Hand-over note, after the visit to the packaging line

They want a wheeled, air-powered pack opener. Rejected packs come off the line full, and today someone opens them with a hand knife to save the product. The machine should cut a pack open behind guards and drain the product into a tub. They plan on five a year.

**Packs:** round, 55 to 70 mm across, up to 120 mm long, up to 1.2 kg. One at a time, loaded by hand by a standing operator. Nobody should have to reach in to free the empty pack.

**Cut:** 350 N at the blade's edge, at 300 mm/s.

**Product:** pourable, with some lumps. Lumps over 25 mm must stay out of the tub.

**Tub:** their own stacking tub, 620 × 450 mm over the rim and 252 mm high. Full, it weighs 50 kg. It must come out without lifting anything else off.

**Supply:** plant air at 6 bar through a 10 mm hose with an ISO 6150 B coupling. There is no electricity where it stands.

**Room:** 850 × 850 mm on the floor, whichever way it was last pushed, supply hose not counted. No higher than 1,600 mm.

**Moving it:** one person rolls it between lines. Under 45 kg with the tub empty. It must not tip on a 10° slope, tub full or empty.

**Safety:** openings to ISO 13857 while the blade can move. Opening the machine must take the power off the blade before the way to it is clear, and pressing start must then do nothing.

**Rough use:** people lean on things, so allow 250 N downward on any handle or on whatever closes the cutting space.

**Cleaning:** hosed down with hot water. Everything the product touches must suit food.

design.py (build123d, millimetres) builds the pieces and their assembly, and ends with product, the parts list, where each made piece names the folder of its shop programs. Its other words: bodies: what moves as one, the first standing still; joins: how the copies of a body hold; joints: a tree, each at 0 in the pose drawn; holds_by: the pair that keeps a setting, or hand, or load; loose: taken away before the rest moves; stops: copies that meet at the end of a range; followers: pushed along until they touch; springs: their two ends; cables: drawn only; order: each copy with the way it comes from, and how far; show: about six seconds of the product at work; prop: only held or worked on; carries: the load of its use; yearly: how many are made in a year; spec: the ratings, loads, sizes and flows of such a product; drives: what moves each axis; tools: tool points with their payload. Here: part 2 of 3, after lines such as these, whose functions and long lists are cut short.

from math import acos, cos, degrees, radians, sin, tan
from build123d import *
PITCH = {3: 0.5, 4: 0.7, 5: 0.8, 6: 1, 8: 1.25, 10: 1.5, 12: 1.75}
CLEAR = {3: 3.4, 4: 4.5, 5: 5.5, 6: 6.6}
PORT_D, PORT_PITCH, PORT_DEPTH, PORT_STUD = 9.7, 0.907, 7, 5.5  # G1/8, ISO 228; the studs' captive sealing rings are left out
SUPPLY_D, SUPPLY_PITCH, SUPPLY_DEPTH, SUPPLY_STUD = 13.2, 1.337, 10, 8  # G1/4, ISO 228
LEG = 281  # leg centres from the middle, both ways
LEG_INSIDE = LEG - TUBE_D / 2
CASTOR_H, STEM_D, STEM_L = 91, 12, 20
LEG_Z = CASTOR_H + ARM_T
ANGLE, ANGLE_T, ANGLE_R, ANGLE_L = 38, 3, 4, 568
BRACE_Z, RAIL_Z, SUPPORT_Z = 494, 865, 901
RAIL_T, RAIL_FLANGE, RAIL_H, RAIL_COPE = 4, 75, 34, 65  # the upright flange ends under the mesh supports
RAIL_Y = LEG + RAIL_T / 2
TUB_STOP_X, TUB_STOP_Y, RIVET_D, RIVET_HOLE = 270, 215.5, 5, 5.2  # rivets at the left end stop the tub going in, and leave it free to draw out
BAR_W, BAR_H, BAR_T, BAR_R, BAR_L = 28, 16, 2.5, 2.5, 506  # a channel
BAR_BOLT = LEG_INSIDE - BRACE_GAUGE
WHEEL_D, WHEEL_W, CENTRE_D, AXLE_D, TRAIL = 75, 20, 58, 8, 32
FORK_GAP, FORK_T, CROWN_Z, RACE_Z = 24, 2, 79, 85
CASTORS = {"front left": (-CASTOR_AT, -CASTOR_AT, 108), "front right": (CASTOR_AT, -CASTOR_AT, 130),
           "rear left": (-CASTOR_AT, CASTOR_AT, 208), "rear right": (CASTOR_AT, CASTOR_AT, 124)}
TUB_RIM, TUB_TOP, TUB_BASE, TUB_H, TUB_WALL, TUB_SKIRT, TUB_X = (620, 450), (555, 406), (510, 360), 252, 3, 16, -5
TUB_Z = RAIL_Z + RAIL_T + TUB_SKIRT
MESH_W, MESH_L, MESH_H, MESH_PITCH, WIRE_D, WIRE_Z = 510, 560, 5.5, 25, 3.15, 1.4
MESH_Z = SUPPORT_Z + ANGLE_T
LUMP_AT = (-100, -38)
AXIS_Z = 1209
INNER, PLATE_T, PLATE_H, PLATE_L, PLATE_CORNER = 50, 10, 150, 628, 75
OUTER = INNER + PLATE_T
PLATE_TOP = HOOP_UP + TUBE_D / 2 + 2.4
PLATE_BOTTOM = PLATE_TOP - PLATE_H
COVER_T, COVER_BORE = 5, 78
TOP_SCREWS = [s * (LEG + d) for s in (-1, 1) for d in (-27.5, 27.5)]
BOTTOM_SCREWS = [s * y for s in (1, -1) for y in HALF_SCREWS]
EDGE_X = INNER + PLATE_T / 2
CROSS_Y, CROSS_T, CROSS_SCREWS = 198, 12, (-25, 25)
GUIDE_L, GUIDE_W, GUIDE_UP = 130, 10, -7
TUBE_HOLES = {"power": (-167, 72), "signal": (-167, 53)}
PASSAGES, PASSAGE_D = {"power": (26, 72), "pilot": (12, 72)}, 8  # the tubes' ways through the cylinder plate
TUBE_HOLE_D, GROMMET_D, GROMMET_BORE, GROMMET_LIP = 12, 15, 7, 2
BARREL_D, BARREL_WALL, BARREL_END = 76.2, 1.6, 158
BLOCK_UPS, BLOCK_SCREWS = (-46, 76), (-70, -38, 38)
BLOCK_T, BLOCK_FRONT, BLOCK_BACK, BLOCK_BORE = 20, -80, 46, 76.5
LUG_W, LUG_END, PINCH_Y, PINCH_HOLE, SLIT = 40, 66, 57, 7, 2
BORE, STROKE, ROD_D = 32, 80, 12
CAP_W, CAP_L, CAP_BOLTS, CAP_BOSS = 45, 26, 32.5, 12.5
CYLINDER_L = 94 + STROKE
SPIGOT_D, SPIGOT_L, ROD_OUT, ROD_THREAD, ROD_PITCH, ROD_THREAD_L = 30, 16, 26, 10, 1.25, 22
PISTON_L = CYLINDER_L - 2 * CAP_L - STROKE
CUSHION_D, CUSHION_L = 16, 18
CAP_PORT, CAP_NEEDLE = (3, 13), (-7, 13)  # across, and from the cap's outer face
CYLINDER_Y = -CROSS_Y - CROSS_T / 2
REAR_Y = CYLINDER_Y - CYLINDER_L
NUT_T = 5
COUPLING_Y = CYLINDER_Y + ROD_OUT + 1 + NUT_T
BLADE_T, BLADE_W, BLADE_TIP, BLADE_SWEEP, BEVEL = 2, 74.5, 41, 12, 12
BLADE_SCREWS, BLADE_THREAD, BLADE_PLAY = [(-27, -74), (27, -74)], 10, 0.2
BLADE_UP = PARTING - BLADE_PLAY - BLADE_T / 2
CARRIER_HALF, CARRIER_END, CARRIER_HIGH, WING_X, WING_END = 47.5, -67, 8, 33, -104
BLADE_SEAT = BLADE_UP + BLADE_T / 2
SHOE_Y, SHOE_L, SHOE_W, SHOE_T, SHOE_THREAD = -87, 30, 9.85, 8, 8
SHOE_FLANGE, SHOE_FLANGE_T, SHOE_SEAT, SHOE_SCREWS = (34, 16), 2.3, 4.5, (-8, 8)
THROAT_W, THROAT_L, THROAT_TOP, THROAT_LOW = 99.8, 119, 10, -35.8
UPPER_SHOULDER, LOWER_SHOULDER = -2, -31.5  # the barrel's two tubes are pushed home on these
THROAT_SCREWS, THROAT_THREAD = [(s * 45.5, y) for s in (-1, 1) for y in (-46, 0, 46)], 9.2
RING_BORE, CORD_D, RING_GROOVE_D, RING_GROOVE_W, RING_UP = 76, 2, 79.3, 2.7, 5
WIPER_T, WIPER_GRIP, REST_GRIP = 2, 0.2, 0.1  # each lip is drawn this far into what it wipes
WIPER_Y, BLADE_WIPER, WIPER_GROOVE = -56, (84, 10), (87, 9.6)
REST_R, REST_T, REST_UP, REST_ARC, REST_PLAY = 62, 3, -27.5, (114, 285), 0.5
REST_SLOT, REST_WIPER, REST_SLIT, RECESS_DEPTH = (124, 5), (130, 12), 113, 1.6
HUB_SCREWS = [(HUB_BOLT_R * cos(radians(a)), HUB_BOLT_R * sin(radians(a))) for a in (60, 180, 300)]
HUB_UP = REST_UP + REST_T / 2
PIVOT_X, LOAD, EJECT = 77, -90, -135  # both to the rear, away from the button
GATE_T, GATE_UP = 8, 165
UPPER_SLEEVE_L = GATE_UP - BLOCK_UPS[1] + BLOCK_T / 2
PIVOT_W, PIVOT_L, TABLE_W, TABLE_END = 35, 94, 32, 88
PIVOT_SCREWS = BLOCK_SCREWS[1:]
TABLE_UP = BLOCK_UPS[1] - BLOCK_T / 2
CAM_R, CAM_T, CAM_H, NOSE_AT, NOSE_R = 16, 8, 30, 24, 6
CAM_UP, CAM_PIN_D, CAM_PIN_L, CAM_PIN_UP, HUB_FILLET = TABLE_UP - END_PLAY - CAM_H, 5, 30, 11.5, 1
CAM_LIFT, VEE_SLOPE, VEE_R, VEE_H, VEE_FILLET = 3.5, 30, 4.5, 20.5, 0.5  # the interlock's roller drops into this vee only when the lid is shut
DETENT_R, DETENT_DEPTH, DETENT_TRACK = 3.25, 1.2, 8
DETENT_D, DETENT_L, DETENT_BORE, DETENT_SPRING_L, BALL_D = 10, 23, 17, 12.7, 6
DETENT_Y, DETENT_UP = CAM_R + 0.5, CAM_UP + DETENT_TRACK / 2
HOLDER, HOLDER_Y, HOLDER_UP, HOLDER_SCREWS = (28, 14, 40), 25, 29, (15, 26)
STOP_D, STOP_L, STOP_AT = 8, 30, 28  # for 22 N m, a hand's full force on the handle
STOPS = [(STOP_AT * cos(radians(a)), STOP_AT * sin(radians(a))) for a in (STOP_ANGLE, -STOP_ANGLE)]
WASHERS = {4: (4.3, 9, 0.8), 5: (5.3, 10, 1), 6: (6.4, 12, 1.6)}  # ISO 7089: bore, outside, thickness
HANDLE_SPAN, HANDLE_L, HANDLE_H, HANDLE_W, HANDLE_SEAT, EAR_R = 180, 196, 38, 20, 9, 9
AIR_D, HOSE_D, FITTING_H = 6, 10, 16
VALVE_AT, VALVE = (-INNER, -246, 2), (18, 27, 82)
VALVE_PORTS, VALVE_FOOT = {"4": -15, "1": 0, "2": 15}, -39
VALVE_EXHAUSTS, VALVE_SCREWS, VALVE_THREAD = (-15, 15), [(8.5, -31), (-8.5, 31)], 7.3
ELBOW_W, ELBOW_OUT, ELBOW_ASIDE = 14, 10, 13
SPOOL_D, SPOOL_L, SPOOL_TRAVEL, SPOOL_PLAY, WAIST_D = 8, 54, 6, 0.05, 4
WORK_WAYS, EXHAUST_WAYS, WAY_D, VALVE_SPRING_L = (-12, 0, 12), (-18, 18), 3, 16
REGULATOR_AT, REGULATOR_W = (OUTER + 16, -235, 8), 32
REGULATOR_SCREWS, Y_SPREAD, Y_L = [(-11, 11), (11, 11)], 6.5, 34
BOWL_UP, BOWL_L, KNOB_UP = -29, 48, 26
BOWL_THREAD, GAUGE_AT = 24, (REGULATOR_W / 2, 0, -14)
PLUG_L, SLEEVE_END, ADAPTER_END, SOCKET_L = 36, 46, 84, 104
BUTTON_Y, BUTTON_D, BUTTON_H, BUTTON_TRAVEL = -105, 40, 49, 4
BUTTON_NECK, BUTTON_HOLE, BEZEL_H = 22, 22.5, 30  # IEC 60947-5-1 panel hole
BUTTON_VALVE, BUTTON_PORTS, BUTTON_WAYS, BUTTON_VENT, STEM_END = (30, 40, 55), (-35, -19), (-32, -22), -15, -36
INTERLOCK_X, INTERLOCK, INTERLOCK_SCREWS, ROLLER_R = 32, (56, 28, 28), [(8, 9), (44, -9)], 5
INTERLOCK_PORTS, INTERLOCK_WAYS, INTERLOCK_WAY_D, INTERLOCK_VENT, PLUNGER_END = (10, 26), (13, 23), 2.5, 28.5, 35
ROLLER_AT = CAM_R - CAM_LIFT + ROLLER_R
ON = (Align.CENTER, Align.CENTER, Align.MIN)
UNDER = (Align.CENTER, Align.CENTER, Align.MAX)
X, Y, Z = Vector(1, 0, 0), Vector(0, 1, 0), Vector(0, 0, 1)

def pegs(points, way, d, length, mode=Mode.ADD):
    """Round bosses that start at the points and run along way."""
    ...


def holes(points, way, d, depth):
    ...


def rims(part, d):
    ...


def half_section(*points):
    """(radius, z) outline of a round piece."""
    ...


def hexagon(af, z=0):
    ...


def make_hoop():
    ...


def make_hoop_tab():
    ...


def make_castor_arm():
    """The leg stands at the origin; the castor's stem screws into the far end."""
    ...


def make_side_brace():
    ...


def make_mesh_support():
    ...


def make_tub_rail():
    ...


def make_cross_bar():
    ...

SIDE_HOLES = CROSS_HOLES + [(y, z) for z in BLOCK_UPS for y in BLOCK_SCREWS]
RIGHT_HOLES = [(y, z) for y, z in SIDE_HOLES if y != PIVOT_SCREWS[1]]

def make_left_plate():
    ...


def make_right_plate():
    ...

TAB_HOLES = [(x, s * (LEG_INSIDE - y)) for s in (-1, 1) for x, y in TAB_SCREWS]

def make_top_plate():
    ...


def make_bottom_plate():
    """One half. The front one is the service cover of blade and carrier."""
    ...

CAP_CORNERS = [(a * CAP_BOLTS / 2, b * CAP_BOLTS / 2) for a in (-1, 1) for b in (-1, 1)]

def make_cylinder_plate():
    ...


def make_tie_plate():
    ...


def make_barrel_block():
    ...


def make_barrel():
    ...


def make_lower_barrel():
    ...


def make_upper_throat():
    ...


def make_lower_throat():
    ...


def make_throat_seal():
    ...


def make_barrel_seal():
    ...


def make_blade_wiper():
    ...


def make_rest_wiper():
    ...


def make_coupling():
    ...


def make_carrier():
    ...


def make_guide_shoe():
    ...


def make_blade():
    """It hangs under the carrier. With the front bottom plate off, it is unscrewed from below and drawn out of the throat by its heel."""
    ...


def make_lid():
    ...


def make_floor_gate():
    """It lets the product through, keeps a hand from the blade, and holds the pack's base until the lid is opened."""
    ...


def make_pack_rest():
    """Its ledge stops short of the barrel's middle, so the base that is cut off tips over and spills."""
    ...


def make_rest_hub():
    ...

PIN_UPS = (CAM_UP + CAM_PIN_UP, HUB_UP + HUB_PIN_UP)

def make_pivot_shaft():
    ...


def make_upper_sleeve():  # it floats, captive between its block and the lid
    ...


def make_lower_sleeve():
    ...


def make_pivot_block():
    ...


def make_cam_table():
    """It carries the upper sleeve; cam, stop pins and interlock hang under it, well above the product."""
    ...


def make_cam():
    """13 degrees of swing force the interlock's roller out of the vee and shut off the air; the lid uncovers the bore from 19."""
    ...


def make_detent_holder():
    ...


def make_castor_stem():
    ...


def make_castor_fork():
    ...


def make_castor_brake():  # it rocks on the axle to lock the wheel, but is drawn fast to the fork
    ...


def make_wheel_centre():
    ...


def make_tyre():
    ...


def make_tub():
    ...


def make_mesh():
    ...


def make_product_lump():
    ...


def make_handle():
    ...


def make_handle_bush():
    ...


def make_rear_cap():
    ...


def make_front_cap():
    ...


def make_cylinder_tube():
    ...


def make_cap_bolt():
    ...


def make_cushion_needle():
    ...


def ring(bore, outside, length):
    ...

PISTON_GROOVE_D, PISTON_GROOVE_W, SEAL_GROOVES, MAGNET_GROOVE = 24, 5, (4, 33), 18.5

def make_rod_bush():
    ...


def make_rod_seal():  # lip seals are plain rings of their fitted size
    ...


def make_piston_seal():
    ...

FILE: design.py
def make_piston_magnet():
    return ring(PISTON_GROOVE_D, BORE - 1, PISTON_GROOVE_W)


def make_piston():
    with BuildPart() as p:
        Cylinder(BORE / 2 - 0.05, PISTON_L, align=ON)
        holes([(0, 0, z) for z in (*SEAL_GROOVES, MAGNET_GROOVE)], Z, BORE, PISTON_GROOVE_W)
        Cylinder(PISTON_GROOVE_D / 2, PISTON_L, align=ON)
        pegs([(0, 0, -CUSHION_L)], Z, CUSHION_D, PISTON_L + 2 * CUSHION_L)
        ends = rims(p, CUSHION_D).sort_by(Axis.Z)
        chamfer([ends[0], ends[-1]], 1)
        holes([(0, 0, 0)], Z, ROD_D, PISTON_L + CUSHION_L)
    return p.part


ROD_L = CYLINDER_L - CAP_L + ROD_OUT


def make_piston_rod():
    with BuildPart() as p:
        Cylinder(ROD_D / 2, ROD_L, align=ON)
        Cylinder(ROD_THREAD / 2, ROD_L + ROD_THREAD_L, align=ON)
        chamfer(p.edges().group_by(Axis.Z)[-1], 1)
        with Locations((-6, 0, ROD_L), (6, 0, ROD_L)):  # spanner flats
            Box(1.8, ROD_D, 6, align=UNDER, mode=Mode.SUBTRACT)
    return p.part


# ---------------------------------------------------------------- Bought: valves and fittings
def make_push_in_fitting():
    with BuildPart() as p:
        Cylinder(PORT_D / 2, PORT_STUD, align=UNDER)
        extrude(hexagon(12), 4)
        revolve(half_section((0, 4), (5.5, 4), (5.5, 12), (4, 13), (4, 14.5), (5, 14.5), (5, FITTING_H), (0, FITTING_H)))
        Hole(2)
        holes([(0, 0, FITTING_H)], -Z, AIR_D, 13)
    return p.part


def make_y_fitting():
    outlets = [(s * Y_SPREAD, 0, Y_L) for s in (-1, 1)]
    with BuildPart() as p:
        Cylinder(SUPPLY_D / 2, SUPPLY_STUD, align=UNDER)
        extrude(hexagon(17), 8)
        with BuildSketch(Plane.XY.offset(8)):
            SlotCenterToCenter(2 * Y_SPREAD, 12.5)
        extrude(amount=Y_L - 11)
        pegs(outlets, -Z, 10, 3)
        holes(outlets, -Z, AIR_D, Y_L - 12)
        holes([(0, 0, -SUPPLY_STUD)], Z, 5, SUPPLY_STUD + 18)
        holes([(-Y_SPREAD, 0, 15)], X, 4, 2 * Y_SPREAD)
    return p.part


def make_throttle_silencer():
    with BuildPart() as p:
        Cylinder(PORT_D / 2, PORT_STUD, align=UNDER)
        extrude(hexagon(12), 4)
        revolve(half_section((0, 4), (5.5, 4), (4.5, 14), (2, 14), (2, 17), (4, 17), (4, 20), (0, 20)))
        holes([(0, 0, -PORT_STUD)], Z, 5, PORT_STUD + 11)  # the air leaves through the porous wall, which is drawn solid
        with Locations((0, 0, 20)):
            Box(8, 1, 1.5, align=UNDER, mode=Mode.SUBTRACT)
    return p.part


ELBOW_PORT = [(0, ELBOW_ASIDE, ELBOW_OUT)]


def make_exhaust_elbow():
    with BuildPart() as p:
        Cylinder(PORT_D / 2, PORT_STUD, align=UNDER)
        Box(ELBOW_W, ELBOW_W, ELBOW_OUT + ELBOW_W / 2, align=ON)
        pegs(ELBOW_PORT, -Y, ELBOW_W - 1, ELBOW_ASIDE)
        holes(ELBOW_PORT, -Y, PORT_D, PORT_DEPTH)
        holes(ELBOW_PORT, -Y, 4, ELBOW_ASIDE)
        holes([(0, 0, -PORT_STUD)], Z, 5, PORT_STUD + ELBOW_OUT + 3)
    return p.part


def make_grommet():
    with BuildPart() as p:
        Cylinder(TUBE_HOLE_D / 2, PLATE_T, align=ON)
        pegs([(0, 0, -GROMMET_LIP), (0, 0, PLATE_T)], Z, GROMMET_D, GROMMET_LIP)
        Hole(GROMMET_BORE / 2)
        fillet(rims(p, GROMMET_BORE), 1.5)
    return p.part


VALVE_FRONT = [(VALVE[0] / 2, -VALVE[1] / 2, z) for z in VALVE_PORTS.values()]
VALVE_BACK = [(VALVE[0] / 2, VALVE[1] / 2, z) for z in VALVE_EXHAUSTS]
VALVE_PILOT = [(VALVE[0] / 2, 0, VALVE_FOOT)]
SPOOL_FOOT = (VALVE[0] / 2, 0, -(SPOOL_L + SPOOL_TRAVEL) / 2)


def make_main_valve():
    with BuildPart() as p:
        with Locations(VALVE_PILOT):
            Box(*VALVE, align=ON)
        chamfer(p.edges().filter_by(Axis.Z), 1)
        holes(VALVE_FRONT, Y, PORT_D, PORT_DEPTH)
        holes(VALVE_BACK, -Y, PORT_D, PORT_DEPTH)
        holes(VALVE_PILOT, Z, PORT_D, PORT_DEPTH)
        holes([(0, y, z) for y, z in VALVE_SCREWS], X, CLEAR[4], VALVE[0])
        holes([SPOOL_FOOT], Z, SPOOL_D + SPOOL_PLAY, SPOOL_L + SPOOL_TRAVEL)
        holes([SPOOL_FOOT], Z, SPOOL_D - 1, SPOOL_L + VALVE_SPRING_L)
        holes(VALVE_PILOT, Z, 2, VALVE[2])  # pilot way, and the spring room's vent
        holes([(VALVE[0] / 2, 0, z) for z in WORK_WAYS], -Y, WAY_D, VALVE[1])
        holes([(VALVE[0] / 2, 0, z) for z in EXHAUST_WAYS], Y, WAY_D, VALVE[1])
    return p.part


def make_valve_spool():
    with BuildPart() as p:
        Cylinder(WAIST_D / 2, SPOOL_L, align=ON)
        pegs([(0, 0, 0), (0, 0, SPOOL_L - 3)], Z, SPOOL_D, 3)
        pegs([(0, 0, SPOOL_L / 2 + z - 1) for z in (0, *EXHAUST_WAYS)], Z, SPOOL_D, 2)
    return p.part


def make_valve_spring():
    return ring(5.2, 6.4, VALVE_SPRING_L)


def make_regulator_body():
    half = REGULATOR_W / 2
    with BuildPart() as p:
        with BuildSketch(Plane.XY.offset(BOWL_UP)):
            RectangleRounded(REGULATOR_W, REGULATOR_W, 2)
        extrude(amount=half - BOWL_UP)
        Cylinder(13.5, KNOB_UP, align=ON)
        pegs([(0, 0, KNOB_UP)], Z, 16, 12)
        holes([(0, 0, BOWL_UP)], Z, BOWL_THREAD, 8)
        holes([(0, 0, BOWL_UP)], Z, 17, 20)
        holes([GAUGE_AT], -X, PORT_D, PORT_DEPTH)
        holes([GAUGE_AT], -X, 2, half)
        for s in (-1, 1):  # inlet and outlet, which meet in the bowl
            holes([(0, s * half, 0)], Y * -s, SUPPLY_D, SUPPLY_DEPTH)
            holes([(0, s * half, 0)], Y * -s, 5, 13)
            holes([(0, s * 6, 0)], -Z, 4, 10)
        holes([(-half, y, z) for y, z in REGULATOR_SCREWS], X, CLEAR[4], REGULATOR_W)
    return p.part


def make_regulator_knob():
    with BuildPart() as p:
        Cylinder(12, 24, align=ON)
        fillet(p.edges().group_by(Axis.Z)[-1], 2)
        with PolarLocations(13, 10):
            Cylinder(2, 24, align=ON, mode=Mode.SUBTRACT)
        holes([(0, 0, 0)], Z, 16, 12)
    return p.part


def make_filter_bowl():
    with BuildPart() as p:
        Cylinder(15, BOWL_L, align=UNDER)
        fillet(p.edges().group_by(Axis.Z)[0], 3)
        Cylinder(BOWL_THREAD / 2, 7, align=ON)
        holes([(0, 0, -3)], -Z, 25, 41)
        holes([(0, 0, -3)], Z, 19, 10)
        Hole(4)
    return p.part


def make_bowl_drain():
    with BuildPart() as p:
        revolve(half_section((0, -14), (2.5, -14), (2.5, -10), (6, -10), (7, -9), (7, 0), (4, 0), (4, 5), (0, 5)))
    return p.part


def make_pressure_gauge():
    with BuildPart() as p:
        Cylinder(9.5, 20, align=ON)
        fillet(p.edges().group_by(Axis.Z)[-1], 1)
        holes([(0, 0, 20)], -Z, 16, 1)
        Cylinder(PORT_D / 2, PORT_STUD, align=UNDER)
    return p.part


def make_coupling_plug():
    with BuildPart() as p:
        Cylinder(SUPPLY_D / 2, SUPPLY_STUD, align=UNDER)
        extrude(hexagon(17), 10)
        Cylinder(6.5, PLUG_L, align=ON)
        extrude(hexagon(15, 16), 8)
        nose = [(0, 0), (6, 0), (6, 5), (4.5, 6.5), (4.5, 8.5), (6, 10), (6, 19), (5, 20), (0, 20)]  # ISO 6150 B
        revolve(half_section(*[(r, PLUG_L + z) for r, z in nose]))
        Hole(2.75)
    return p.part


def make_coupling_socket():
    with BuildPart() as p:
        revolve(half_section((6, 0), (10, 0), (11.5, 2), (11.5, 14), (10.5, 16), (10.5, 22), (11.5, 24), (11.5, 34), (9, 36), (9, SLEEVE_END),
                             (2.75, SLEEVE_END), (2.75, 20), (6, 20), (6, 10), (5.4, 9.4), (5.4, 5.6), (6, 5)))
        holes([(0, 0, SLEEVE_END)], -Z, PORT_D, PORT_DEPTH)
    return p.part


def make_hose_adapter():
    with BuildPart() as p:
        revolve(half_section((0, SLEEVE_END), (10, SLEEVE_END), (10, 52), (8, 54), (8, ADAPTER_END), (0, ADAPTER_END)))
        extrude(hexagon(18, 56), 20)
        pegs([(0, 0, SLEEVE_END)], -Z, PORT_D, PORT_STUD)
        holes([(0, 0, ADAPTER_END)], -Z, PORT_D, PORT_DEPTH)
        Hole(2.75)
    return p.part


def make_hose_fitting():
    with BuildPart() as p:
        revolve(half_section((2.75, ADAPTER_END), (8.5, ADAPTER_END), (8.5, 98), (6.5, 99), (6.5, 101), (8, 101), (8, SOCKET_L), (HOSE_D / 2, SOCKET_L), (HOSE_D / 2, 87), (2.75, 87)))
        pegs([(0, 0, ADAPTER_END)], -Z, PORT_D, PORT_STUD)
        Hole(2.75)
    return p.part


BUTTON_FRONT = [(0, -BUTTON_VALVE[1] / 2, z) for z in BUTTON_PORTS]
NECK_H = COVER_T + 14
MUSHROOM_UP = COVER_T + BEZEL_H + BUTTON_TRAVEL


def make_button_valve():
    with BuildPart() as p:
        Box(*BUTTON_VALVE, align=UNDER)
        fillet(p.edges().filter_by(Axis.Z), 3)
        Cylinder(BUTTON_NECK / 2, NECK_H, align=ON)
        holes([(0, 0, NECK_H)], -Z, SPOOL_D + SPOOL_PLAY, NECK_H - STEM_END + VALVE_SPRING_L)
        holes([(0, 0, -3)], -Z, 12.2, 3.5 + BUTTON_TRAVEL)
        holes([(0, 0, z) for z in BUTTON_WAYS], -Y, WAY_D, BUTTON_VALVE[1])
        holes([(0, 0, z) for z in (BUTTON_VENT, STEM_END - 10)], Y, WAY_D, BUTTON_VALVE[1])
        holes(BUTTON_FRONT, Y, PORT_D, PORT_DEPTH)
    return p.part


def make_button_stem():
    with BuildPart() as p:
        r, waist, low, high = SPOOL_D / 2, WAIST_D / 2, BUTTON_WAYS[0] + 2.5, BUTTON_VENT + 1.5
        revolve(half_section((0, STEM_END), (r, STEM_END), (r, low), (waist, low), (waist, high), (r, high), (r, MUSHROOM_UP), (0, MUSHROOM_UP)))
        pegs([(0, 0, -3)], -Z, 12, 3)
        pegs([(0, 0, MUSHROOM_UP)], Z, 6, 10)
    return p.part


def make_button_bezel():
    with BuildPart() as p:
        revolve(half_section((BUTTON_NECK / 2, 0), (15, 0), (15, 10), (13, 12), (13, BEZEL_H), (4.5, BEZEL_H), (4.5, 17), (BUTTON_NECK / 2, 17)))
    return p.part


def make_palm_button():
    high = BUTTON_H + COVER_T - MUSHROOM_UP
    with BuildPart() as p:
        with BuildSketch(Plane.XZ):
            with BuildLine():
                Polyline((0, high), (0, 0), (12, 0), (13, 4), (BUTTON_D / 2, 5), (BUTTON_D / 2, 8))
                TangentArc((0, high), (BUTTON_D / 2, 8), tangent=(1, 0))
            make_face()
        revolve()
        fillet(rims(p, BUTTON_D), 1.2)
        holes([(0, 0, 0)], Z, 6, 12)
    return p.part


INTERLOCK_FRONT = [(x, -INTERLOCK[1] / 2, 0) for x in INTERLOCK_PORTS]
ROLLER_X = ROLLER_AT - INTERLOCK_X


def make_interlock_valve():
    with BuildPart() as p:
        Box(*INTERLOCK, align=(Align.MIN, Align.CENTER, Align.CENTER))
        chamfer(p.edges().filter_by(Axis.Z), 1)
        holes([(0, 0, 0)], X, SPOOL_D + SPOOL_PLAY, PLUNGER_END + VALVE_SPRING_L)
        holes([(PLUNGER_END - 2.5, 0, 0)], X, 10.2, 3.5 + CAM_LIFT)
        holes([(x, 0, 0) for x in INTERLOCK_WAYS], -Y, INTERLOCK_WAY_D, INTERLOCK[1])
        holes([(x, 0, 0) for x in (INTERLOCK_VENT, PLUNGER_END + 14)], -Z, INTERLOCK_WAY_D, INTERLOCK[2])
        holes(INTERLOCK_FRONT, Y, PORT_D, PORT_DEPTH)
        holes([(x, y, -INTERLOCK[2] / 2) for x, y in INTERLOCK_SCREWS], Z, CLEAR[4], INTERLOCK[2])
    return p.part


def make_interlock_plunger():
    """Out, it passes the air; pushed in, it covers the inlet and opens the vent."""
    with BuildPart() as p:
        pegs([(ROLLER_X, 0, 0)], X, SPOOL_D, INTERLOCK_WAYS[0] - 1.5 - ROLLER_X)
        pegs([(0, 0, 0)], X, WAIST_D, PLUNGER_END)
        pegs([(PLUNGER_END, 0, 0)], -X, SPOOL_D, PLUNGER_END - INTERLOCK_VENT + 1.5)
        pegs([(PLUNGER_END, 0, 0)], -X, 10, 2)
        pegs([(ROLLER_X, 0, -2)], Z, 2 * ROLLER_R, 4)
    return p.part


def make_detent_body():
    with BuildPart() as p:
        r, outside = BALL_D / 2 + 0.05, DETENT_D / 2
        revolve(half_section((0, -DETENT_L), (outside, -DETENT_L), (outside, -1), (outside - 1, 0), (r - 0.2, 0), (r, -0.5), (r, -DETENT_BORE), (0, -DETENT_BORE)))
        extrude(hexagon(5, -DETENT_L), 4, mode=Mode.SUBTRACT)
    return p.part


def make_detent_spring():
    return ring(2.8, 4.4, DETENT_SPRING_L + 0.4)  # the ball sinks into its end


def make_detent_ball():
    with BuildPart() as p:
        Sphere(BALL_D / 2)
    return p.part


# ---------------------------------------------------------------- Standard parts
def make_cap_screw(d, length):  # ISO 4762
    head, key = {3: (5.5, 2.5), 4: (7, 3), 5: (8.5, 4), 6: (10, 5)}[d]
    with BuildPart() as p:
        Cylinder(d / 2, length, align=UNDER)
        Cylinder(head / 2, d, align=ON)
        chamfer(p.edges().group_by(Axis.Z)[0] + p.edges().group_by(Axis.Z)[-1], d / 10)
        extrude(hexagon(key, d), -0.55 * d, mode=Mode.SUBTRACT)
    return p.part


def make_button_screw(length):  # ISO 7380 M6
    with BuildPart() as p:
        with BuildSketch(Plane.XZ):
            with BuildLine():
                Polyline((2.5, 3.3), (0, 3.3), (0, -length), (2.4, -length), (3, 0.6 - length), (3, 0), (5.25, 0), (5.25, 0.5))
                RadiusArc((5.25, 0.5), (2.5, 3.3), -5.6)
            make_face()
        revolve()
        extrude(hexagon(4, 3.3), -2, mode=Mode.SUBTRACT)
    return p.part


def make_lock_nut():  # ISO 7040 M6
    with BuildPart() as p:
        extrude(hexagon(10), 5.2)
        Cylinder(4.5, 7, align=ON)
        Hole(3)
    return p.part


def make_dome_nut():  # DIN 1587 M6
    with BuildPart() as p:
        Cylinder(4.75, 12, align=ON)
        fillet(p.edges().group_by(Axis.Z)[-1], 4.5)
        extrude(hexagon(10), 4.8)
        holes([(0, 0, 0)], Z, 6, 8)
    return p.part


def make_thin_nut():  # ISO 4035 M10
    with BuildPart() as p:
        extrude(hexagon(16), NUT_T)
        Hole(ROD_THREAD / 2)
    return p.part


def make_washer(d):
    return ring(*WASHERS[d])


def make_rivet():  # DIN 660, as set
    r, head, high = RIVET_D / 2, 4.4, 3
    with BuildPart() as p:
        with BuildSketch(Plane.XZ):
            with BuildLine():
                Polyline((head, 0), (r, 0), (r, -RAIL_T), (head, -RAIL_T))
                TangentArc((0, high), (head, 0), tangent=(1, 0))
                TangentArc((0, -RAIL_T - high), (head, -RAIL_T), tangent=(1, 0))
                Line((0, high), (0, -RAIL_T - high))
            make_face()
        revolve()
    return p.part


def make_pin(d, length):
    with BuildPart() as p:
        Cylinder(d / 2, length, align=ON)
        chamfer(rims(p, d), d / 10)
    return p.part


def make_stop_pin():  # its three grooves are left out
    return make_pin(STOP_D, STOP_L)


def make_cam_pin():  # drawn as fitted; free, it is half a millimetre larger
    solid = make_pin(CAM_PIN_D, CAM_PIN_L)
    with BuildPart() as p:
        add(solid)
        Hole(CAM_PIN_D / 2 - 1)
        Box(CAM_PIN_D, 0.5, CAM_PIN_L, align=(Align.MIN, Align.CENTER, Align.MIN), mode=Mode.SUBTRACT)
    return p.part


# ---------------------------------------------------------------- Places
HEAD = Pos(0, 0, AXIS_Z)
PIVOT = HEAD * Pos(PIVOT_X, 0, 0)
CARRIER = HEAD * Pos(0, -STROKE, 0)
TO_RIGHT, TO_LEFT, TO_FRONT, TO_BACK, DOWN = Rot(0, 90, 0), Rot(0, -90, 0), Rot(90, 0, 0), Rot(90, 180, 0), Rot(180, 0, 0)
FRONT_CAP = HEAD * Pos(0, CYLINDER_Y, 0) * TO_FRONT
REAR_CAP = HEAD * Pos(0, REAR_Y, 0) * TO_BACK
PISTON = REAR_CAP * Pos(0, 0, CAP_L)
CAPS = ((FRONT_CAP, 1), (REAR_CAP, -1))
SHOES = [CARRIER * Plane((s * CARRIER_HALF, SHOE_Y, GUIDE_UP), x_dir=Y, z_dir=X * s).location for s in (-1, 1)]
DETENT_AT = PIVOT * Pos(0, DETENT_Y, DETENT_UP) * TO_FRONT
MAIN_VALVE = HEAD * Pos(VALVE_AT)
ELBOWS = [MAIN_VALVE * Pos(at) * Rot(-90, 0, a) for at, a in zip(VALVE_BACK, (0, 180))]
REGULATOR = HEAD * Pos(REGULATOR_AT)
INLET = REGULATOR * Pos(0, -REGULATOR_W / 2, 0) * TO_FRONT
OUTLET = REGULATOR * Pos(0, REGULATOR_W / 2, 0) * TO_BACK * Rot(0, 0, 90)
SOCKET = INLET * Pos(0, 0, PLUG_L)
BUTTON = HEAD * Pos(0, BUTTON_Y, PLATE_TOP)
LID_VALVE = PIVOT * Pos(INTERLOCK_X, 0, TABLE_UP - INTERLOCK[2] / 2)
SPRINGS = {  # the fixed seat, the fitted length, and the body that is pushed
    "Spool spring": (MAIN_VALVE * Pos(SPOOL_FOOT) * Pos(0, 0, SPOOL_L + VALVE_SPRING_L) * DOWN, VALVE_SPRING_L, "spool"),
    "Button spring": (BUTTON * Pos(0, 0, STEM_END - VALVE_SPRING_L), VALVE_SPRING_L, "button"),
    "Interlock spring": (LID_VALVE * Pos(PLUNGER_END + VALVE_SPRING_L, 0, 0) * TO_LEFT, VALVE_SPRING_L, "interlock"),
    "Detent spring": (DETENT_AT * Pos(0, 0, -DETENT_BORE), DETENT_SPRING_L, "detent"),
}
ARMS = [Rot(0, 0, a) * Pos(LEG, LEG, CASTOR_H) for a in (180, 270, 90, 0)]  # in the castors' order
FORKS = [Pos(x, y, 0) * Rot(0, 0, a) for x, y, a in CASTORS.values()]
WHEELS = [f * Pos(TRAIL, 0, WHEEL_D / 2) * TO_FRONT for f in FORKS]
FITTINGS = {
    **{name: cap * Pos(s * CAP_PORT[0], CAP_W / 2, CAP_PORT[1]) * Rot(-90, 0, 0) for name, (cap, s) in zip(("front cap", "rear cap"), CAPS)},
    **{f"valve {n}": MAIN_VALVE * Pos(at) * TO_FRONT for n, at in zip(VALVE_PORTS, VALVE_FRONT)},
    "pilot": MAIN_VALVE * Pos(VALVE_PILOT[0]) * DOWN,
    **{f"button {n}": BUTTON * Pos(at) * TO_FRONT for n, at in zip("12", BUTTON_FRONT)},
    **{f"interlock {n}": LID_VALVE * Pos(at) * TO_FRONT for n, at in zip("12", INTERLOCK_FRONT)},
}

if __name__ == "__main__":
    hoop, arm, brace, support, rail = make_hoop(), make_castor_arm(), make_side_brace(), make_mesh_support(), make_tub_rail()
    stem, fork, brake, centre, tyre = make_castor_stem(), make_castor_fork(), make_castor_brake(), make_wheel_centre(), make_tyre()
    block, bottom, shoe, fitting, silencer = make_barrel_block(), make_bottom_plate(), make_guide_shoe(), make_push_in_fitting(), make_throttle_silencer()
    cap_bolt, needle, piston_seal, stop_pin, lock_nut = make_cap_bolt(), make_cushion_needle(), make_piston_seal(), make_stop_pin(), make_lock_nut()
    side_screw, short_screw, barrel_seal, cam_pin = make_button_screw(20), make_button_screw(14), make_barrel_seal(), make_cam_pin()
    rivet, tab, grommet, elbow, thin_nut, bush, washer = make_rivet(), make_hoop_tab(), make_grommet(), make_exhaust_elbow(), make_thin_nut(), make_handle_bush(), make_washer(4)
    tab_washer = make_washer(5)
    screw = {size: make_cap_screw(*size) for size in ((3, 8), (3, 10), (4, 16), (4, 25), (4, 30), (4, 35), (4, 40), (5, 10), (5, 12), (6, 20), (6, 25), (6, 35), (6, 45), (6, 60))}
    assembly = Compound(children=[
        *[Pos(0, y, LEG_Z) * hoop for y in (-LEG, LEG)],  # Hoop
        *[HEAD * Rot(0, 0, a) * Pos(0, LEG_INSIDE, PLATE_TOP) * DOWN * tab for a in (180, 0)],  # Hoop tab
        *[place * arm for place in ARMS],  # Castor arm
        *[Rot(0, 0, a) * Pos(0, LEG_INSIDE, BRACE_Z) * DOWN * brace for a in (90, -90)],  # Side brace
        *[Rot(0, 0, a) * Pos(0, -LEG_INSIDE, SUPPORT_Z) * support for a in (-90, 90)],  # Mesh support
        *[Rot(0, 0, a) * Pos(0, -RAIL_Y, RAIL_Z) * rail for a in (0, 180)],  # Tub rail
        *[Pos(-TUB_STOP_X, s * TUB_STOP_Y, RAIL_Z + RAIL_T) * rivet for s in (-1, 1)],  # Tub rivet
        Pos(0, -BAR_W / 2, BRACE_Z - ANGLE_T) * Rot(0, 180, 0) * make_cross_bar(),  # Cross bar-1
        *[Pos(s * BAR_BOLT, 0, BRACE_Z) * short_screw for s in (-1, 1)],  # Bar screw
        *[Pos(s * BAR_BOLT, 0, BRACE_Z - ANGLE_T - BAR_T) * DOWN * lock_nut for s in (-1, 1)],  # Bar nut
        *[f * stem for f in FORKS],  # Castor stem
        *[f * fork for f in FORKS],  # Castor fork
        *[f * Pos(TRAIL, -FORK_GAP / 2 - FORK_T, WHEEL_D / 2) * Rot(0, -30, 0) * brake for f in FORKS[:2]],  # Castor brake
        *[w * centre for w in WHEELS],  # Wheel centre
        *[w * tyre for w in WHEELS],  # Tyre
        Pos(TUB_X, 0, TUB_Z) * make_tub(),  # Tub-1
        Pos(0, 0, MESH_Z) * make_mesh(),  # Mesh-1
        Pos(*LUMP_AT, MESH_Z + MESH_H) * make_product_lump(),  # Product lump-1
        HEAD * Pos(-INNER, 0, 0) * make_left_plate(),  # Left plate-1
        HEAD * Pos(INNER, 0, 0) * make_right_plate(),  # Right plate-1
        *[HEAD * Pos(INNER, y, z) * TO_RIGHT * grommet for y, z in TUBE_HOLES.values()],  # Grommet
        HEAD * Pos(0, 0, PLATE_TOP) * make_top_plate(),  # Top plate-1
        *[HEAD * Pos(x, y, PLATE_TOP + COVER_T) * tab_washer for x, y in TAB_HOLES],  # Tab washer
        *[HEAD * Pos(x, y, PLATE_TOP + COVER_T + WASHERS[5][2]) * screw[5, 12] for x, y in TAB_HOLES],  # Tab screw
        *[HEAD * Rot(0, 0, a) * Pos(0, 0, PLATE_BOTTOM - COVER_T) * bottom for a in (0, 180)],  # Bottom plate
        HEAD * Pos(0, -CROSS_Y, 0) * make_cylinder_plate(),  # Cylinder plate-1
        HEAD * Pos(0, CROSS_Y, 0) * make_tie_plate(),  # Tie plate-1
        *[HEAD * Pos(0, 0, z) * block for z in BLOCK_UPS],  # Barrel block
        HEAD * Pos(0, 0, UPPER_SHOULDER) * make_barrel(),  # Barrel-1
        HEAD * Pos(0, 0, -BARREL_END) * make_lower_barrel(),  # Lower barrel-1
        HEAD * make_upper_throat(),  # Upper throat-1
        HEAD * make_lower_throat(),  # Lower throat-1
        HEAD * make_throat_seal(),  # Throat seal-1
        *[HEAD * Pos(0, 0, z) * barrel_seal for z in (THROAT_LOW + RING_GROOVE_W / 2, RING_UP)],  # Barrel seal
        HEAD * Pos(0, WIPER_Y + WIPER_T / 2, BLADE_UP) * TO_FRONT * make_blade_wiper(),  # Blade wiper-1
        HEAD * Pos(INNER + RECESS_DEPTH - WIPER_T, 0, REST_UP) * TO_RIGHT * Rot(0, 0, 90) * make_rest_wiper(),  # Rest wiper-1
        *[HEAD * Pos(x, y, THROAT_TOP) * screw[4, 30] for x, y in THROAT_SCREWS],  # Throat screw
        *[HEAD * Pos(LUG_W / 2, PINCH_Y, z) * TO_RIGHT * screw[6, 35] for z in BLOCK_UPS],  # Pinch screw
        *[HEAD * Pos(-OUTER, y, z) * TO_LEFT * side_screw for y, z in SIDE_HOLES],  # Side screw
        *[HEAD * Pos(OUTER, y, z) * TO_RIGHT * side_screw for y, z in RIGHT_HOLES if y not in PIVOT_SCREWS],  # Side screw
        *[HEAD * Pos(s * EDGE_X, y, PLATE_TOP + COVER_T) * screw[4, 16] for s in (-1, 1) for y in TOP_SCREWS],  # Plate screw
        *[HEAD * Pos(s * EDGE_X, y, PLATE_BOTTOM - COVER_T) * DOWN * screw[4, 16] for s in (-1, 1) for y in BOTTOM_SCREWS],  # Plate screw
        FRONT_CAP * make_front_cap(),  # Front cap-1
        REAR_CAP * make_rear_cap(),  # Rear cap-1

        PISTON * make_cylinder_tube(),  # Cylinder tube-1
        *[cap * Pos(x, y, 0) * cap_bolt for cap, _ in CAPS for x, y in CAP_CORNERS],  # Cap bolt
        *[cap * Pos(s * CAP_NEEDLE[0], CAP_W / 2, CAP_NEEDLE[1]) * Rot(-90, 0, 0) * needle for cap, s in CAPS],  # Cushion needle
        FRONT_CAP * Pos(0, 0, 7 - SPIGOT_L) * make_rod_bush(),  # Rod bush-1
        FRONT_CAP * Pos(0, 0, -SPIGOT_L) * make_rod_seal(),  # Rod seal-1
        PISTON * make_piston(),  # Piston-1
        PISTON * make_piston_rod(),  # Piston rod-1
        *[PISTON * Pos(0, 0, z) * piston_seal for z in SEAL_GROOVES],  # Piston seal
        PISTON * Pos(0, 0, MAGNET_GROOVE) * make_piston_magnet(),  # Piston magnet-1
        *[FRONT_CAP * Pos(x, y, -CROSS_T) * DOWN * screw[6, 25] for x, y in CAP_CORNERS],  # Cylinder screw
        HEAD * Pos(0, COUPLING_Y - NUT_T, 0) * TO_BACK * thin_nut,  # Rod nut-1
        HEAD * Pos(0, COUPLING_Y, 0) * TO_BACK * make_coupling(),  # Coupling-1
        CARRIER * make_carrier(),  # Carrier-1
        *[place * shoe for place in SHOES],  # Guide shoe
        *[place * Pos(x, 0, SHOE_SEAT) * screw[3, 10] for place in SHOES for x in SHOE_SCREWS],  # Shoe screw
        CARRIER * Pos(0, 0, BLADE_SEAT - BLADE_T) * make_blade(),  # Blade-1
        *[CARRIER * Pos(x, y, BLADE_SEAT - BLADE_T) * DOWN * screw[5, 10] for x, y in BLADE_SCREWS],  # Blade screw
        PIVOT * Pos(0, 0, BLOCK_UPS[0]) * make_pivot_block(),  # Pivot block-1
        PIVOT * Pos(0, 0, BLOCK_UPS[1]) * make_cam_table(),  # Cam table-1
        *[HEAD * Pos(OUTER + PIVOT_W, PIVOT_SCREWS[0], z) * TO_RIGHT * screw[6, 60] for z in BLOCK_UPS],  # Front pivot screw
        *[HEAD * Pos(OUTER + PIVOT_W, PIVOT_SCREWS[1], z) * TO_RIGHT * screw[6, 45] for z in BLOCK_UPS],  # Rear pivot screw
        PIVOT * Pos(0, 0, BLOCK_UPS[0] + BLOCK_T / 2) * DOWN * make_lower_sleeve(),  # Lower sleeve-1
        PIVOT * Pos(0, 0, GATE_UP - UPPER_SLEEVE_L) * make_upper_sleeve(),  # Upper sleeve-1
        *[PIVOT * Pos(x, y, TABLE_UP + BLOCK_T - STOP_L) * stop_pin for x, y in STOPS],  # Stop pin
        PIVOT * make_pivot_shaft(),  # Pivot shaft-1
        PIVOT * Pos(0, 0, CAM_UP) * make_cam(),  # Cam-1
        *[PIVOT * Pos(0, CAM_PIN_L / 2, z) * TO_FRONT * cam_pin for z in PIN_UPS],  # Cam pin
        PIVOT * Pos(0, 0, HUB_UP) * make_rest_hub(),  # Rest hub-1
        PIVOT * Pos(0, 0, HUB_UP - REST_T) * make_pack_rest(),  # Pack rest-1
        *[PIVOT * Pos(x, y, HUB_UP - REST_T) * DOWN * screw[3, 8] for x, y in HUB_SCREWS],  # Rest screw
        HEAD * Pos(OUTER, HOLDER_Y, 0) * make_detent_holder(),  # Detent holder-1
        *[HEAD * Pos(OUTER + HOLDER[0], HOLDER_Y, z) * TO_RIGHT * screw[4, 35] for z in HOLDER_SCREWS],  # Holder screw
        DETENT_AT * make_detent_body(),  # Detent body-1
        PIVOT * Pos(0, HOLDER_Y + HOLDER[1] / 2, DETENT_UP) * TO_BACK * thin_nut,  # Detent nut-1
        PIVOT * Pos(0, CAM_R - DETENT_DEPTH + BALL_D / 2, DETENT_UP) * make_detent_ball(),  # Detent ball-1
        SPRINGS["Detent spring"][0] * make_detent_spring(),  # Detent spring-1
        PIVOT * Pos(0, 0, GATE_UP) * make_lid(),  # Lid-1
        PIVOT * Pos(0, 0, -GATE_UP - GATE_T) * make_floor_gate(),  # Floor gate-1
        PIVOT * Pos(0, 0, -GATE_UP - GATE_T) * DOWN * short_screw,  # Gate screw-1
        PIVOT * Pos(-HANDLE_SPAN / 2, 0, GATE_UP + GATE_T) * make_handle(),  # Handle-1
        *[PIVOT * Pos(x, 0, GATE_UP + GATE_T) * bush for x in (-HANDLE_SPAN, 0)],  # Handle bush
        PIVOT * Pos(0, 0, GATE_UP + GATE_T + HANDLE_SEAT) * screw[6, 20],  # Lid screw-1
        PIVOT * Pos(-HANDLE_SPAN, 0, GATE_UP + GATE_T + HANDLE_SEAT) * screw[6, 25],  # Handle screw-1
        PIVOT * Pos(-HANDLE_SPAN, 0, GATE_UP) * DOWN * make_washer(6),  # Handle washer-1
        PIVOT * Pos(-HANDLE_SPAN, 0, GATE_UP - WASHERS[6][2]) * DOWN * make_dome_nut(),  # Handle nut-1
        MAIN_VALVE * make_main_valve(),  # Main valve-1
        MAIN_VALVE * Pos(SPOOL_FOOT) * make_valve_spool(),  # Valve spool-1
        SPRINGS["Spool spring"][0] * make_valve_spring(),  # Spool spring-1
        *[place * elbow for place in ELBOWS],  # Exhaust elbow
        *[place * Pos(ELBOW_PORT[0]) * Rot(-90, 0, 0) * silencer for place in ELBOWS],  # Throttle silencer
        *[MAIN_VALVE * Pos(VALVE[0], y, z) * TO_RIGHT * washer for y, z in VALVE_SCREWS],  # Valve washer
        *[MAIN_VALVE * Pos(VALVE[0] + WASHERS[4][2], y, z) * TO_RIGHT * screw[4, 25] for y, z in VALVE_SCREWS],  # Valve screw
        REGULATOR * make_regulator_body(),  # Regulator body-1
        REGULATOR * Pos(0, 0, KNOB_UP) * make_regulator_knob(),  # Regulator knob-1
        REGULATOR * Pos(0, 0, BOWL_UP) * make_filter_bowl(),  # Filter bowl-1
        REGULATOR * Pos(0, 0, BOWL_UP - BOWL_L) * make_bowl_drain(),  # Bowl drain-1
        REGULATOR * Pos(GAUGE_AT) * TO_RIGHT * make_pressure_gauge(),  # Pressure gauge-1
        *[REGULATOR * Pos(REGULATOR_W / 2, y, z) * TO_RIGHT * screw[4, 40] for y, z in REGULATOR_SCREWS],  # Regulator screw
        OUTLET * make_y_fitting(),  # Y fitting-1
        INLET * make_coupling_plug(),  # Coupling plug-1
        SOCKET * make_coupling_socket(),  # Coupling socket-1
        SOCKET * make_hose_adapter(),  # Hose adapter-1
        SOCKET * make_hose_fitting(),  # Hose fitting-1
        BUTTON * make_button_valve(),  # Button valve-1
        BUTTON * make_button_stem(),  # Button stem-1
        SPRINGS["Button spring"][0] * make_valve_spring(),  # Button spring-1
        BUTTON * Pos(0, 0, COVER_T) * make_button_bezel(),  # Button bezel-1
        BUTTON * Pos(0, 0, MUSHROOM_UP) * make_palm_button(),  # Palm button-1
        LID_VALVE * make_interlock_valve(),  # Interlock valve-1
        LID_VALVE * make_interlock_plunger(),  # Interlock plunger-1
        SPRINGS["Interlock spring"][0] * make_valve_spring(),  # Interlock spring-1
        *[LID_VALVE * Pos(x, y, -INTERLOCK[2] / 2) * DOWN * screw[4, 40] for x, y in INTERLOCK_SCREWS],  # Interlock screw
        *[place * fitting for place in FITTINGS.values()],  # Push-in fitting
    ])


# ---------------------------------------------------------------- Product
def copies(name, last, first=1):
    return [f"{name}-{i}" for i in range(first, last + 1)]


def fittings(*names):
    return [f"Push-in fitting-{list(FITTINGS).index(n) + 1}" for n in names]


def made(material, finish, *names):
    return {n: {"folder": n.lower().replace(" ", "_"), "material": material, "finish": finish} for n in names}


def bought(name, material, finish, grams, *threads):
    return {"bought": name, "material": material, "finish": finish, "grams": grams, **({"threads": list(threads)} if threads else {})}


def thread(male, d, pitch, start, way, length):
    return {"male": male, "d": d, "pitch": pitch, "from": list(start), "to": list(Vector(start) + way * length)}


def ports(points, way):
    return [thread(False, PORT_D, PORT_PITCH, at, way, PORT_DEPTH) for at in points]


def cap_threads(side):
    return [*ports([(side * CAP_PORT[0], CAP_W / 2, CAP_PORT[1])], -Y), thread(False, 5, 0.5, (side * CAP_NEEDLE[0], CAP_W / 2, CAP_NEEDLE[1]), -Y, 8)]


def stud(z=0):
    return thread(True, PORT_D, PORT_PITCH, (0, 0, z), -Z, PORT_STUD)


SUPPLY_MALE = thread(True, SUPPLY_D, SUPPLY_PITCH, (0, 0, 0), -Z, SUPPLY_STUD)


def put(names, way, travel):
    return {"put": [names] if isinstance(names, str) else names, "from": list(way), "travel": travel}


def mouth(place, height, sense):
    """A tube's end in the fitting at place; sense is 1 where the tube leaves it, -1 where it enters."""
    return ["frame", list((place * Pos(0, 0, height)).position), list(Plane(place).z_dir * sense)]


def inward(name):
    """A tube's way through a grommet, from outside the head."""
    y, z = TUBE_HOLES[name]
    return [(x, y, AXIS_Z + z) for x in (OUTER, INNER)]


def forward(name):
    """A tube's way through the cylinder plate, from the ram's side."""
    x, z = PASSAGES[name]
    return [(x, y, AXIS_Z + z) for y in (CYLINDER_Y + CROSS_T, CYLINDER_Y)]


def air_tube(start, way, end):
    first = mouth(FITTINGS[start], FITTING_H, 1) if start in FITTINGS else mouth(OUTLET * Pos({"Y lower": -Y_SPREAD, "Y upper": Y_SPREAD}[start], 0, 0), Y_L, 1)
    return {"d": AIR_D, "finish": BLUE, "through": [first, *[["frame", list(p)] for p in way], mouth(FITTINGS[end], FITTING_H, -1)]}


def flow(inlet, outlet, joint, opened, shut):
    return {"of": "air", "bar": 6, "in": list(FITTINGS[inlet].position), "out": list(FITTINGS[outlet].position), "open": {joint: opened}, "shut": {joint: shut}, "bore": 1.5}


STAINLESS, ALUMINIUM, ACETAL = "stainless steel 304", "aluminium 6061-T6", "acetal (POM)"
BLUE, BLACK, PALE = "#1596dc plastic", "black plastic", "#d5d8d8 plastic"
CASTOR = "swivel castor 75 mm, M12 stem with locking patch, 60 kg"
CYLINDER = "double-acting pneumatic cylinder ISO 15552, 32 bore x 80 stroke, cushioned, 10 bar"
FILTER = "miniature air filter-regulator G1/4 with gauge and drain, 0.5 to 8 bar"
COUPLER = "self-venting quick-coupling socket ISO 6150 B for 10 mm hose, 16 bar"
SPOOL_VALVE = "5/2 air valve G1/8, air pilot, spring return, 10 bar"
START_VALVE = "3/2 push-button air valve G1/8, normally closed, spring return, 22 mm panel mount, 10 bar"
ROLLER_VALVE = "3/2 roller plunger air valve G1/8, normally open, forced shut, 200 l/min, 10 bar"
DETENT = "stainless spring ball plunger M10x23 with hexagon socket, 2 mm travel, 24 to 45 N"
HANDLE = "bridge handle with stainless bushes, 180 centres, for M6"
LOCKED = " with locking patch"  # DIN 267-28
CYLINDER_CASE = ["Cylinder tube-1", "Front cap-1", "Rear cap-1", *copies("Cap bolt", 8), *copies("Cushion needle", 2), "Rod bush-1", "Rod seal-1"]
CYLINDER_ROD = ["Piston rod-1", "Piston-1", *copies("Piston seal", 2), "Piston magnet-1"]

product = {
    "name": "Pneumatic product transfer unit",
    "yearly": 5,
    "pieces": {
        **made(STAINLESS, "stainless steel", "Hoop", "Hoop tab", "Castor arm", "Side brace", "Mesh support", "Tub rail", "Cross bar", "Barrel", "Lower barrel",
               "Coupling", "Carrier", "Pivot shaft", "Lid", "Floor gate", "Pack rest", "Rest hub"),
        **made(ALUMINIUM, "aluminium", "Left plate", "Right plate", "Cylinder plate", "Tie plate", "Barrel block", "Pivot block", "Cam table", "Detent holder"),
        **made("aluminium 5052-H32", "#3c484c anodised", "Top plate", "Bottom plate"),
        **made(ACETAL, BLACK, "Guide shoe", "Upper sleeve", "Lower sleeve", "Upper throat", "Lower throat"),
        **made("silicone", "#2a62b8 rubber", "Blade wiper", "Rest wiper"),
        **made("stainless steel 420", "stainless steel", "Blade", "Cam"),
        "Castor stem": bought(CASTOR, "steel", "zinc steel", 75, thread(True, STEM_D, PITCH[STEM_D], (0, 0, CASTOR_H), Z, STEM_L)),
        "Castor fork": bought(CASTOR, "steel", "zinc steel", 160),
        "Castor brake": bought(CASTOR, "steel", "zinc steel", 30),
        "Wheel centre": bought(CASTOR, "PP", BLACK, 35),
        "Tyre": bought(CASTOR, "rubber", "#7d868a rubber", 50),
        "Tub": bought("food-grade stacking tub 620 x 450 x 252, 48 litres", "HDPE", "#e4e6ea plastic", 2000),
        "Mesh": bought("welded stainless wire mesh panel 25 x 25 x 3.15, 510 x 560, black food-grade coating", STAINLESS, "black paint", 1430),
        "Product lump": {**bought("lump of the product, held back by the mesh", "product", "#8f9478 paint", 45), "prop": True},  # nobody buys it: it comes out of a pack
        "Handle": bought(HANDLE, "PA6-GF30", BLACK, 64),
        "Handle bush": bought(HANDLE, STAINLESS, "stainless steel", 1.6),
        "Throat seal": bought("food-grade silicone cord 2 mm, 60 Shore A, cut to length", "silicone", "#2a62b8 rubber", 1),
        "Barrel seal": {"bought": "ORING 76x2", "material": "silicone", "finish": "#2a62b8 rubber"},
        "Grommet": bought("rubber grommet, 7 bore, for a 12 hole in 10 plate", "rubber EPDM", "black rubber", 2),
        "Stop pin": bought("grooved pin ISO 8740 8 x 30", "stainless steel 303", "stainless steel", 12),
        "Cam pin": bought("spring pin ISO 8752 5 x 30", "stainless spring steel 301", "stainless steel", 3),
        "Cylinder tube": bought(CYLINDER, "aluminium", "#55626a paint", 250,
                                *[thread(False, 6, PITCH[6], (x, y, 0), Z, CYLINDER_L - 2 * CAP_L) for x, y in CAP_CORNERS]),
        "Front cap": bought(CYLINDER, "aluminium", "#e2e4e4 paint", 105, *cap_threads(1)),
        "Rear cap": bought(CYLINDER, "aluminium", "#e2e4e4 paint", 95, *cap_threads(-1)),
        "Cap bolt": bought(CYLINDER, "steel", "zinc steel", 11, thread(False, 6, PITCH[6], (0, 0, 3), Z, 13), thread(True, 6, PITCH[6], (0, 0, CAP_L), Z, 14)),
        "Cushion needle": bought(CYLINDER, "brass", "brass", 1, thread(True, 5, 0.5, (0, 0, -8), Z, 7.5)),
        "Rod bush": bought(CYLINDER, "sintered bronze", "bronze", 4),
        "Rod seal": bought(CYLINDER, "TPU", "green rubber", 2),
        "Piston": bought(CYLINDER, "aluminium", "aluminium", 70, thread(False, ROD_D, ROD_PITCH, (0, 0, 0), Z, 20)),
        "Piston rod": bought(CYLINDER, "steel C45", "chrome", 165, thread(True, ROD_D, ROD_PITCH, (0, 0, 0), Z, 20),
                             thread(True, ROD_THREAD, ROD_PITCH, (0, 0, ROD_L), Z, ROD_THREAD_L)),
        "Piston seal": bought(CYLINDER, "rubber NBR", "black rubber", 2),
        "Piston magnet": bought(CYLINDER, "ferrite", "dark grey plastic", 6),
        "Main valve": bought(SPOOL_VALVE, "aluminium", "#1c2a3a paint", 110,
                             *ports(VALVE_FRONT, Y), *ports(VALVE_BACK, -Y), *ports(VALVE_PILOT, Z)),
        "Valve spool": bought(SPOOL_VALVE, "stainless steel 420", "stainless steel", 9),
        **{name: bought(unit, "stainless spring steel 301", "stainless steel", 0.4) for name, unit in zip(SPRINGS, (SPOOL_VALVE, START_VALVE, ROLLER_VALVE, DETENT))},
        "Throttle silencer": bought("exhaust throttle with silencer G1/8", "brass", "brass", 12, stud()),
        "Exhaust elbow": bought("swivel elbow G1/8, male to female", "brass", "nickel", 20, stud(), *ports(ELBOW_PORT, -Y)),
        "Push-in fitting": bought("straight push-in fitting G1/8 for 6 mm tube", "brass", "nickel", 8, stud()),
        "Y fitting": bought("push-in Y fitting G1/4 for two 6 mm tubes", "PBT-GF30", BLUE, 22, SUPPLY_MALE),
        "Regulator body": bought(FILTER, "aluminium", "black paint", 110,
                                 *[thread(False, SUPPLY_D, SUPPLY_PITCH, (0, s * REGULATOR_W / 2, 0), Y * -s, SUPPLY_DEPTH) for s in (-1, 1)],
                                 *ports([GAUGE_AT], -X), thread(False, BOWL_THREAD, 1.5, (0, 0, BOWL_UP), Z, 8)),
        "Regulator knob": bought(FILTER, ACETAL, BLUE, 10),
        "Filter bowl": bought(FILTER, "PA6", PALE, 20, thread(True, BOWL_THREAD, 1.5, (0, 0, 0), Z, 7)),
        "Bowl drain": bought(FILTER, ACETAL, BLUE, 3),
        "Pressure gauge": bought(FILTER, "ABS", PALE, 15, stud()),
        "Coupling plug": bought("quick-coupling plug ISO 6150 B, G1/4, 16 bar", "brass", "brass", 55, SUPPLY_MALE),
        "Coupling socket": bought(COUPLER, "steel", "zinc steel", 90, *ports([(0, 0, SLEEVE_END)], -Z)),
        "Hose adapter": bought(COUPLER, "brass", "brass", 60, stud(SLEEVE_END), *ports([(0, 0, ADAPTER_END)], -Z)),
        "Hose fitting": bought(COUPLER, "brass", "nickel", 20, stud(ADAPTER_END)),
        "Button valve": bought(START_VALVE, "PA6-GF30", "#15509c plastic", 75, *ports(BUTTON_FRONT, Y), thread(True, BUTTON_NECK, 1.5, (0, 0, 0), Z, NECK_H)),
        "Button stem": bought(START_VALVE, STAINLESS, "stainless steel", 22, thread(True, 6, PITCH[6], (0, 0, MUSHROOM_UP), Z, 10)),
        "Button bezel": bought("bezel nut M22x1.5 for a push button", "PA6-GF30", BLACK, 12, thread(False, BUTTON_NECK, 1.5, (0, 0, 0), Z, 17)),
        "Palm button": bought("mushroom head 40 mm for a push button", "PA6-GF30", BLACK, 12, thread(False, 6, PITCH[6], (0, 0, 0), Z, 12)),
        "Interlock valve": bought(ROLLER_VALVE, "aluminium", "black paint", 100, *ports(INTERLOCK_FRONT, Y)),
        "Interlock plunger": bought(ROLLER_VALVE, "stainless steel 420", "stainless steel", 12),
        "Detent body": bought(DETENT, "stainless steel 303", "stainless steel", 8, thread(True, DETENT_D, PITCH[DETENT_D], (0, 0, 0), -Z, DETENT_L)),
        "Detent ball": bought(DETENT, "stainless steel 420", "stainless steel", 0.9),
        **{name: {"bought": size, "material": STAINLESS, "finish": "stainless steel"} for name, size in {
            "Bar screw": "ISO7380 M6x14", "Bar nut": "ISO7040 M6", "Tub rivet": "RIVET 5x4", "Rod nut": "ISO4035 M10x1.25", "Detent nut": "ISO4035 M10",
            "Side screw": "ISO7380 M6x20" + LOCKED, "Plate screw": "ISO4762 M4x16" + LOCKED, "Pinch screw": "ISO4762 M6x35" + LOCKED,
            "Cylinder screw": "ISO4762 M6x25" + LOCKED, "Shoe screw": "ISO4762 M3x10" + LOCKED, "Blade screw": "ISO4762 M5x10" + LOCKED,
            "Gate screw": "ISO7380 M6x14" + LOCKED, "Lid screw": "ISO4762 M6x20" + LOCKED, "Handle screw": "ISO4762 M6x25" + LOCKED,
            "Interlock screw": "ISO4762 M4x40" + LOCKED, "Holder screw": "ISO4762 M4x35" + LOCKED, "Rest screw": "ISO4762 M3x8" + LOCKED,
            "Tab screw": "ISO4762 M5x12" + LOCKED, "Throat screw": "ISO4762 M4x30",
            "Front pivot screw": "ISO4762 M6x60", "Rear pivot screw": "ISO4762 M6x45", "Handle washer": "ISO7089 M6", "Handle nut": "DIN1587 M6",
            "Valve screw": "ISO4762 M4x25", "Valve washer": "ISO7089 M4", "Tab washer": "ISO7089 M5", "Regulator screw": "ISO4762 M4x40"}.items()},
    },
    "bodies": {
        "frame": ["Hoop-1"],
        # The coupling floats in the carrier's T-slot, with 0.2 of lost motion; the two are listed as one body
        "ram": [*CYLINDER_ROD, "Rod nut-1", "Coupling-1", "Carrier-1", *copies("Guide shoe", 2), *copies("Shoe screw", 4), "Blade-1", *copies("Blade screw", 2)],
        "gates": ["Pivot shaft-1", "Cam-1", *copies("Cam pin", 2), "Rest hub-1", "Pack rest-1", *copies("Rest screw", 3), "Lid-1", "Floor gate-1", "Gate screw-1",
                  "Handle-1", *copies("Handle bush", 2), "Lid screw-1", "Handle screw-1", "Handle washer-1", "Handle nut-1"],
        "button": ["Button stem-1", "Palm button-1"],
        "spool": ["Valve spool-1"],
        "interlock": ["Interlock plunger-1"],
        "detent": ["Detent ball-1"],
        "tub": ["Tub-1"],
        "mesh": ["Mesh-1", "Product lump-1"],
        **{f"{name} fork": [f"Castor fork-{i}", *([f"Castor brake-{i}"] if "front" in name else [])] for i, name in enumerate(CASTORS, 1)},
        **{f"{name} wheel": [f"Wheel centre-{i}", f"Tyre-{i}"] for i, name in enumerate(CASTORS, 1)},
    },
    "joins": [
        # TIG welds, ground and passivated
        *[[f"{name}-{i}", f"Hoop-{k}", "weld"] for name in ("Side brace", "Mesh support") for i in (1, 2) for k in (1, 2)],
        *[[f"{name}-{i}", f"Hoop-{i}", "weld"] for name in ("Tub rail", "Hoop tab") for i in (1, 2)],
        *[[f"Castor arm-{i}", f"Hoop-{(i + 1) // 2}", "weld"] for i in (1, 2, 3, 4)],
        ["Barrel block-1", "Lower barrel-1", "clamp"],
        ["Barrel block-2", "Barrel-1", "clamp"],
        ["Lower sleeve-1", "Pivot block-1", "snap"],
        *[[name, "Right plate-1", "snap"] for name in copies("Grommet", 2)],
        # The stop pins hold by their raised grooves and the cam pins by their spring; all are drawn at the size of their holes
        *[[pin, "Cam table-1", "press"] for pin in copies("Stop pin", 2)],
        *[[pin, part, "press"] for pin, hub in zip(copies("Cam pin", 2), ("Cam-1", "Rest hub-1")) for part in (hub, "Pivot shaft-1")],
        ["Coupling socket-1", "Coupling plug-1", "snap"],  # a ring of balls under a sprung sleeve
        ["Regulator knob-1", "Regulator body-1", "press"],  # it turns to set the pressure, and is pushed down to lock
        ["Bowl drain-1", "Filter bowl-1", "press"],  # a clipped-in valve that is twisted open
        ["Rod bush-1", "Front cap-1", "press"],
        ["Rod seal-1", "Front cap-1", "press"],
        ["Product lump-1", "Mesh-1", "rests"],
    ],
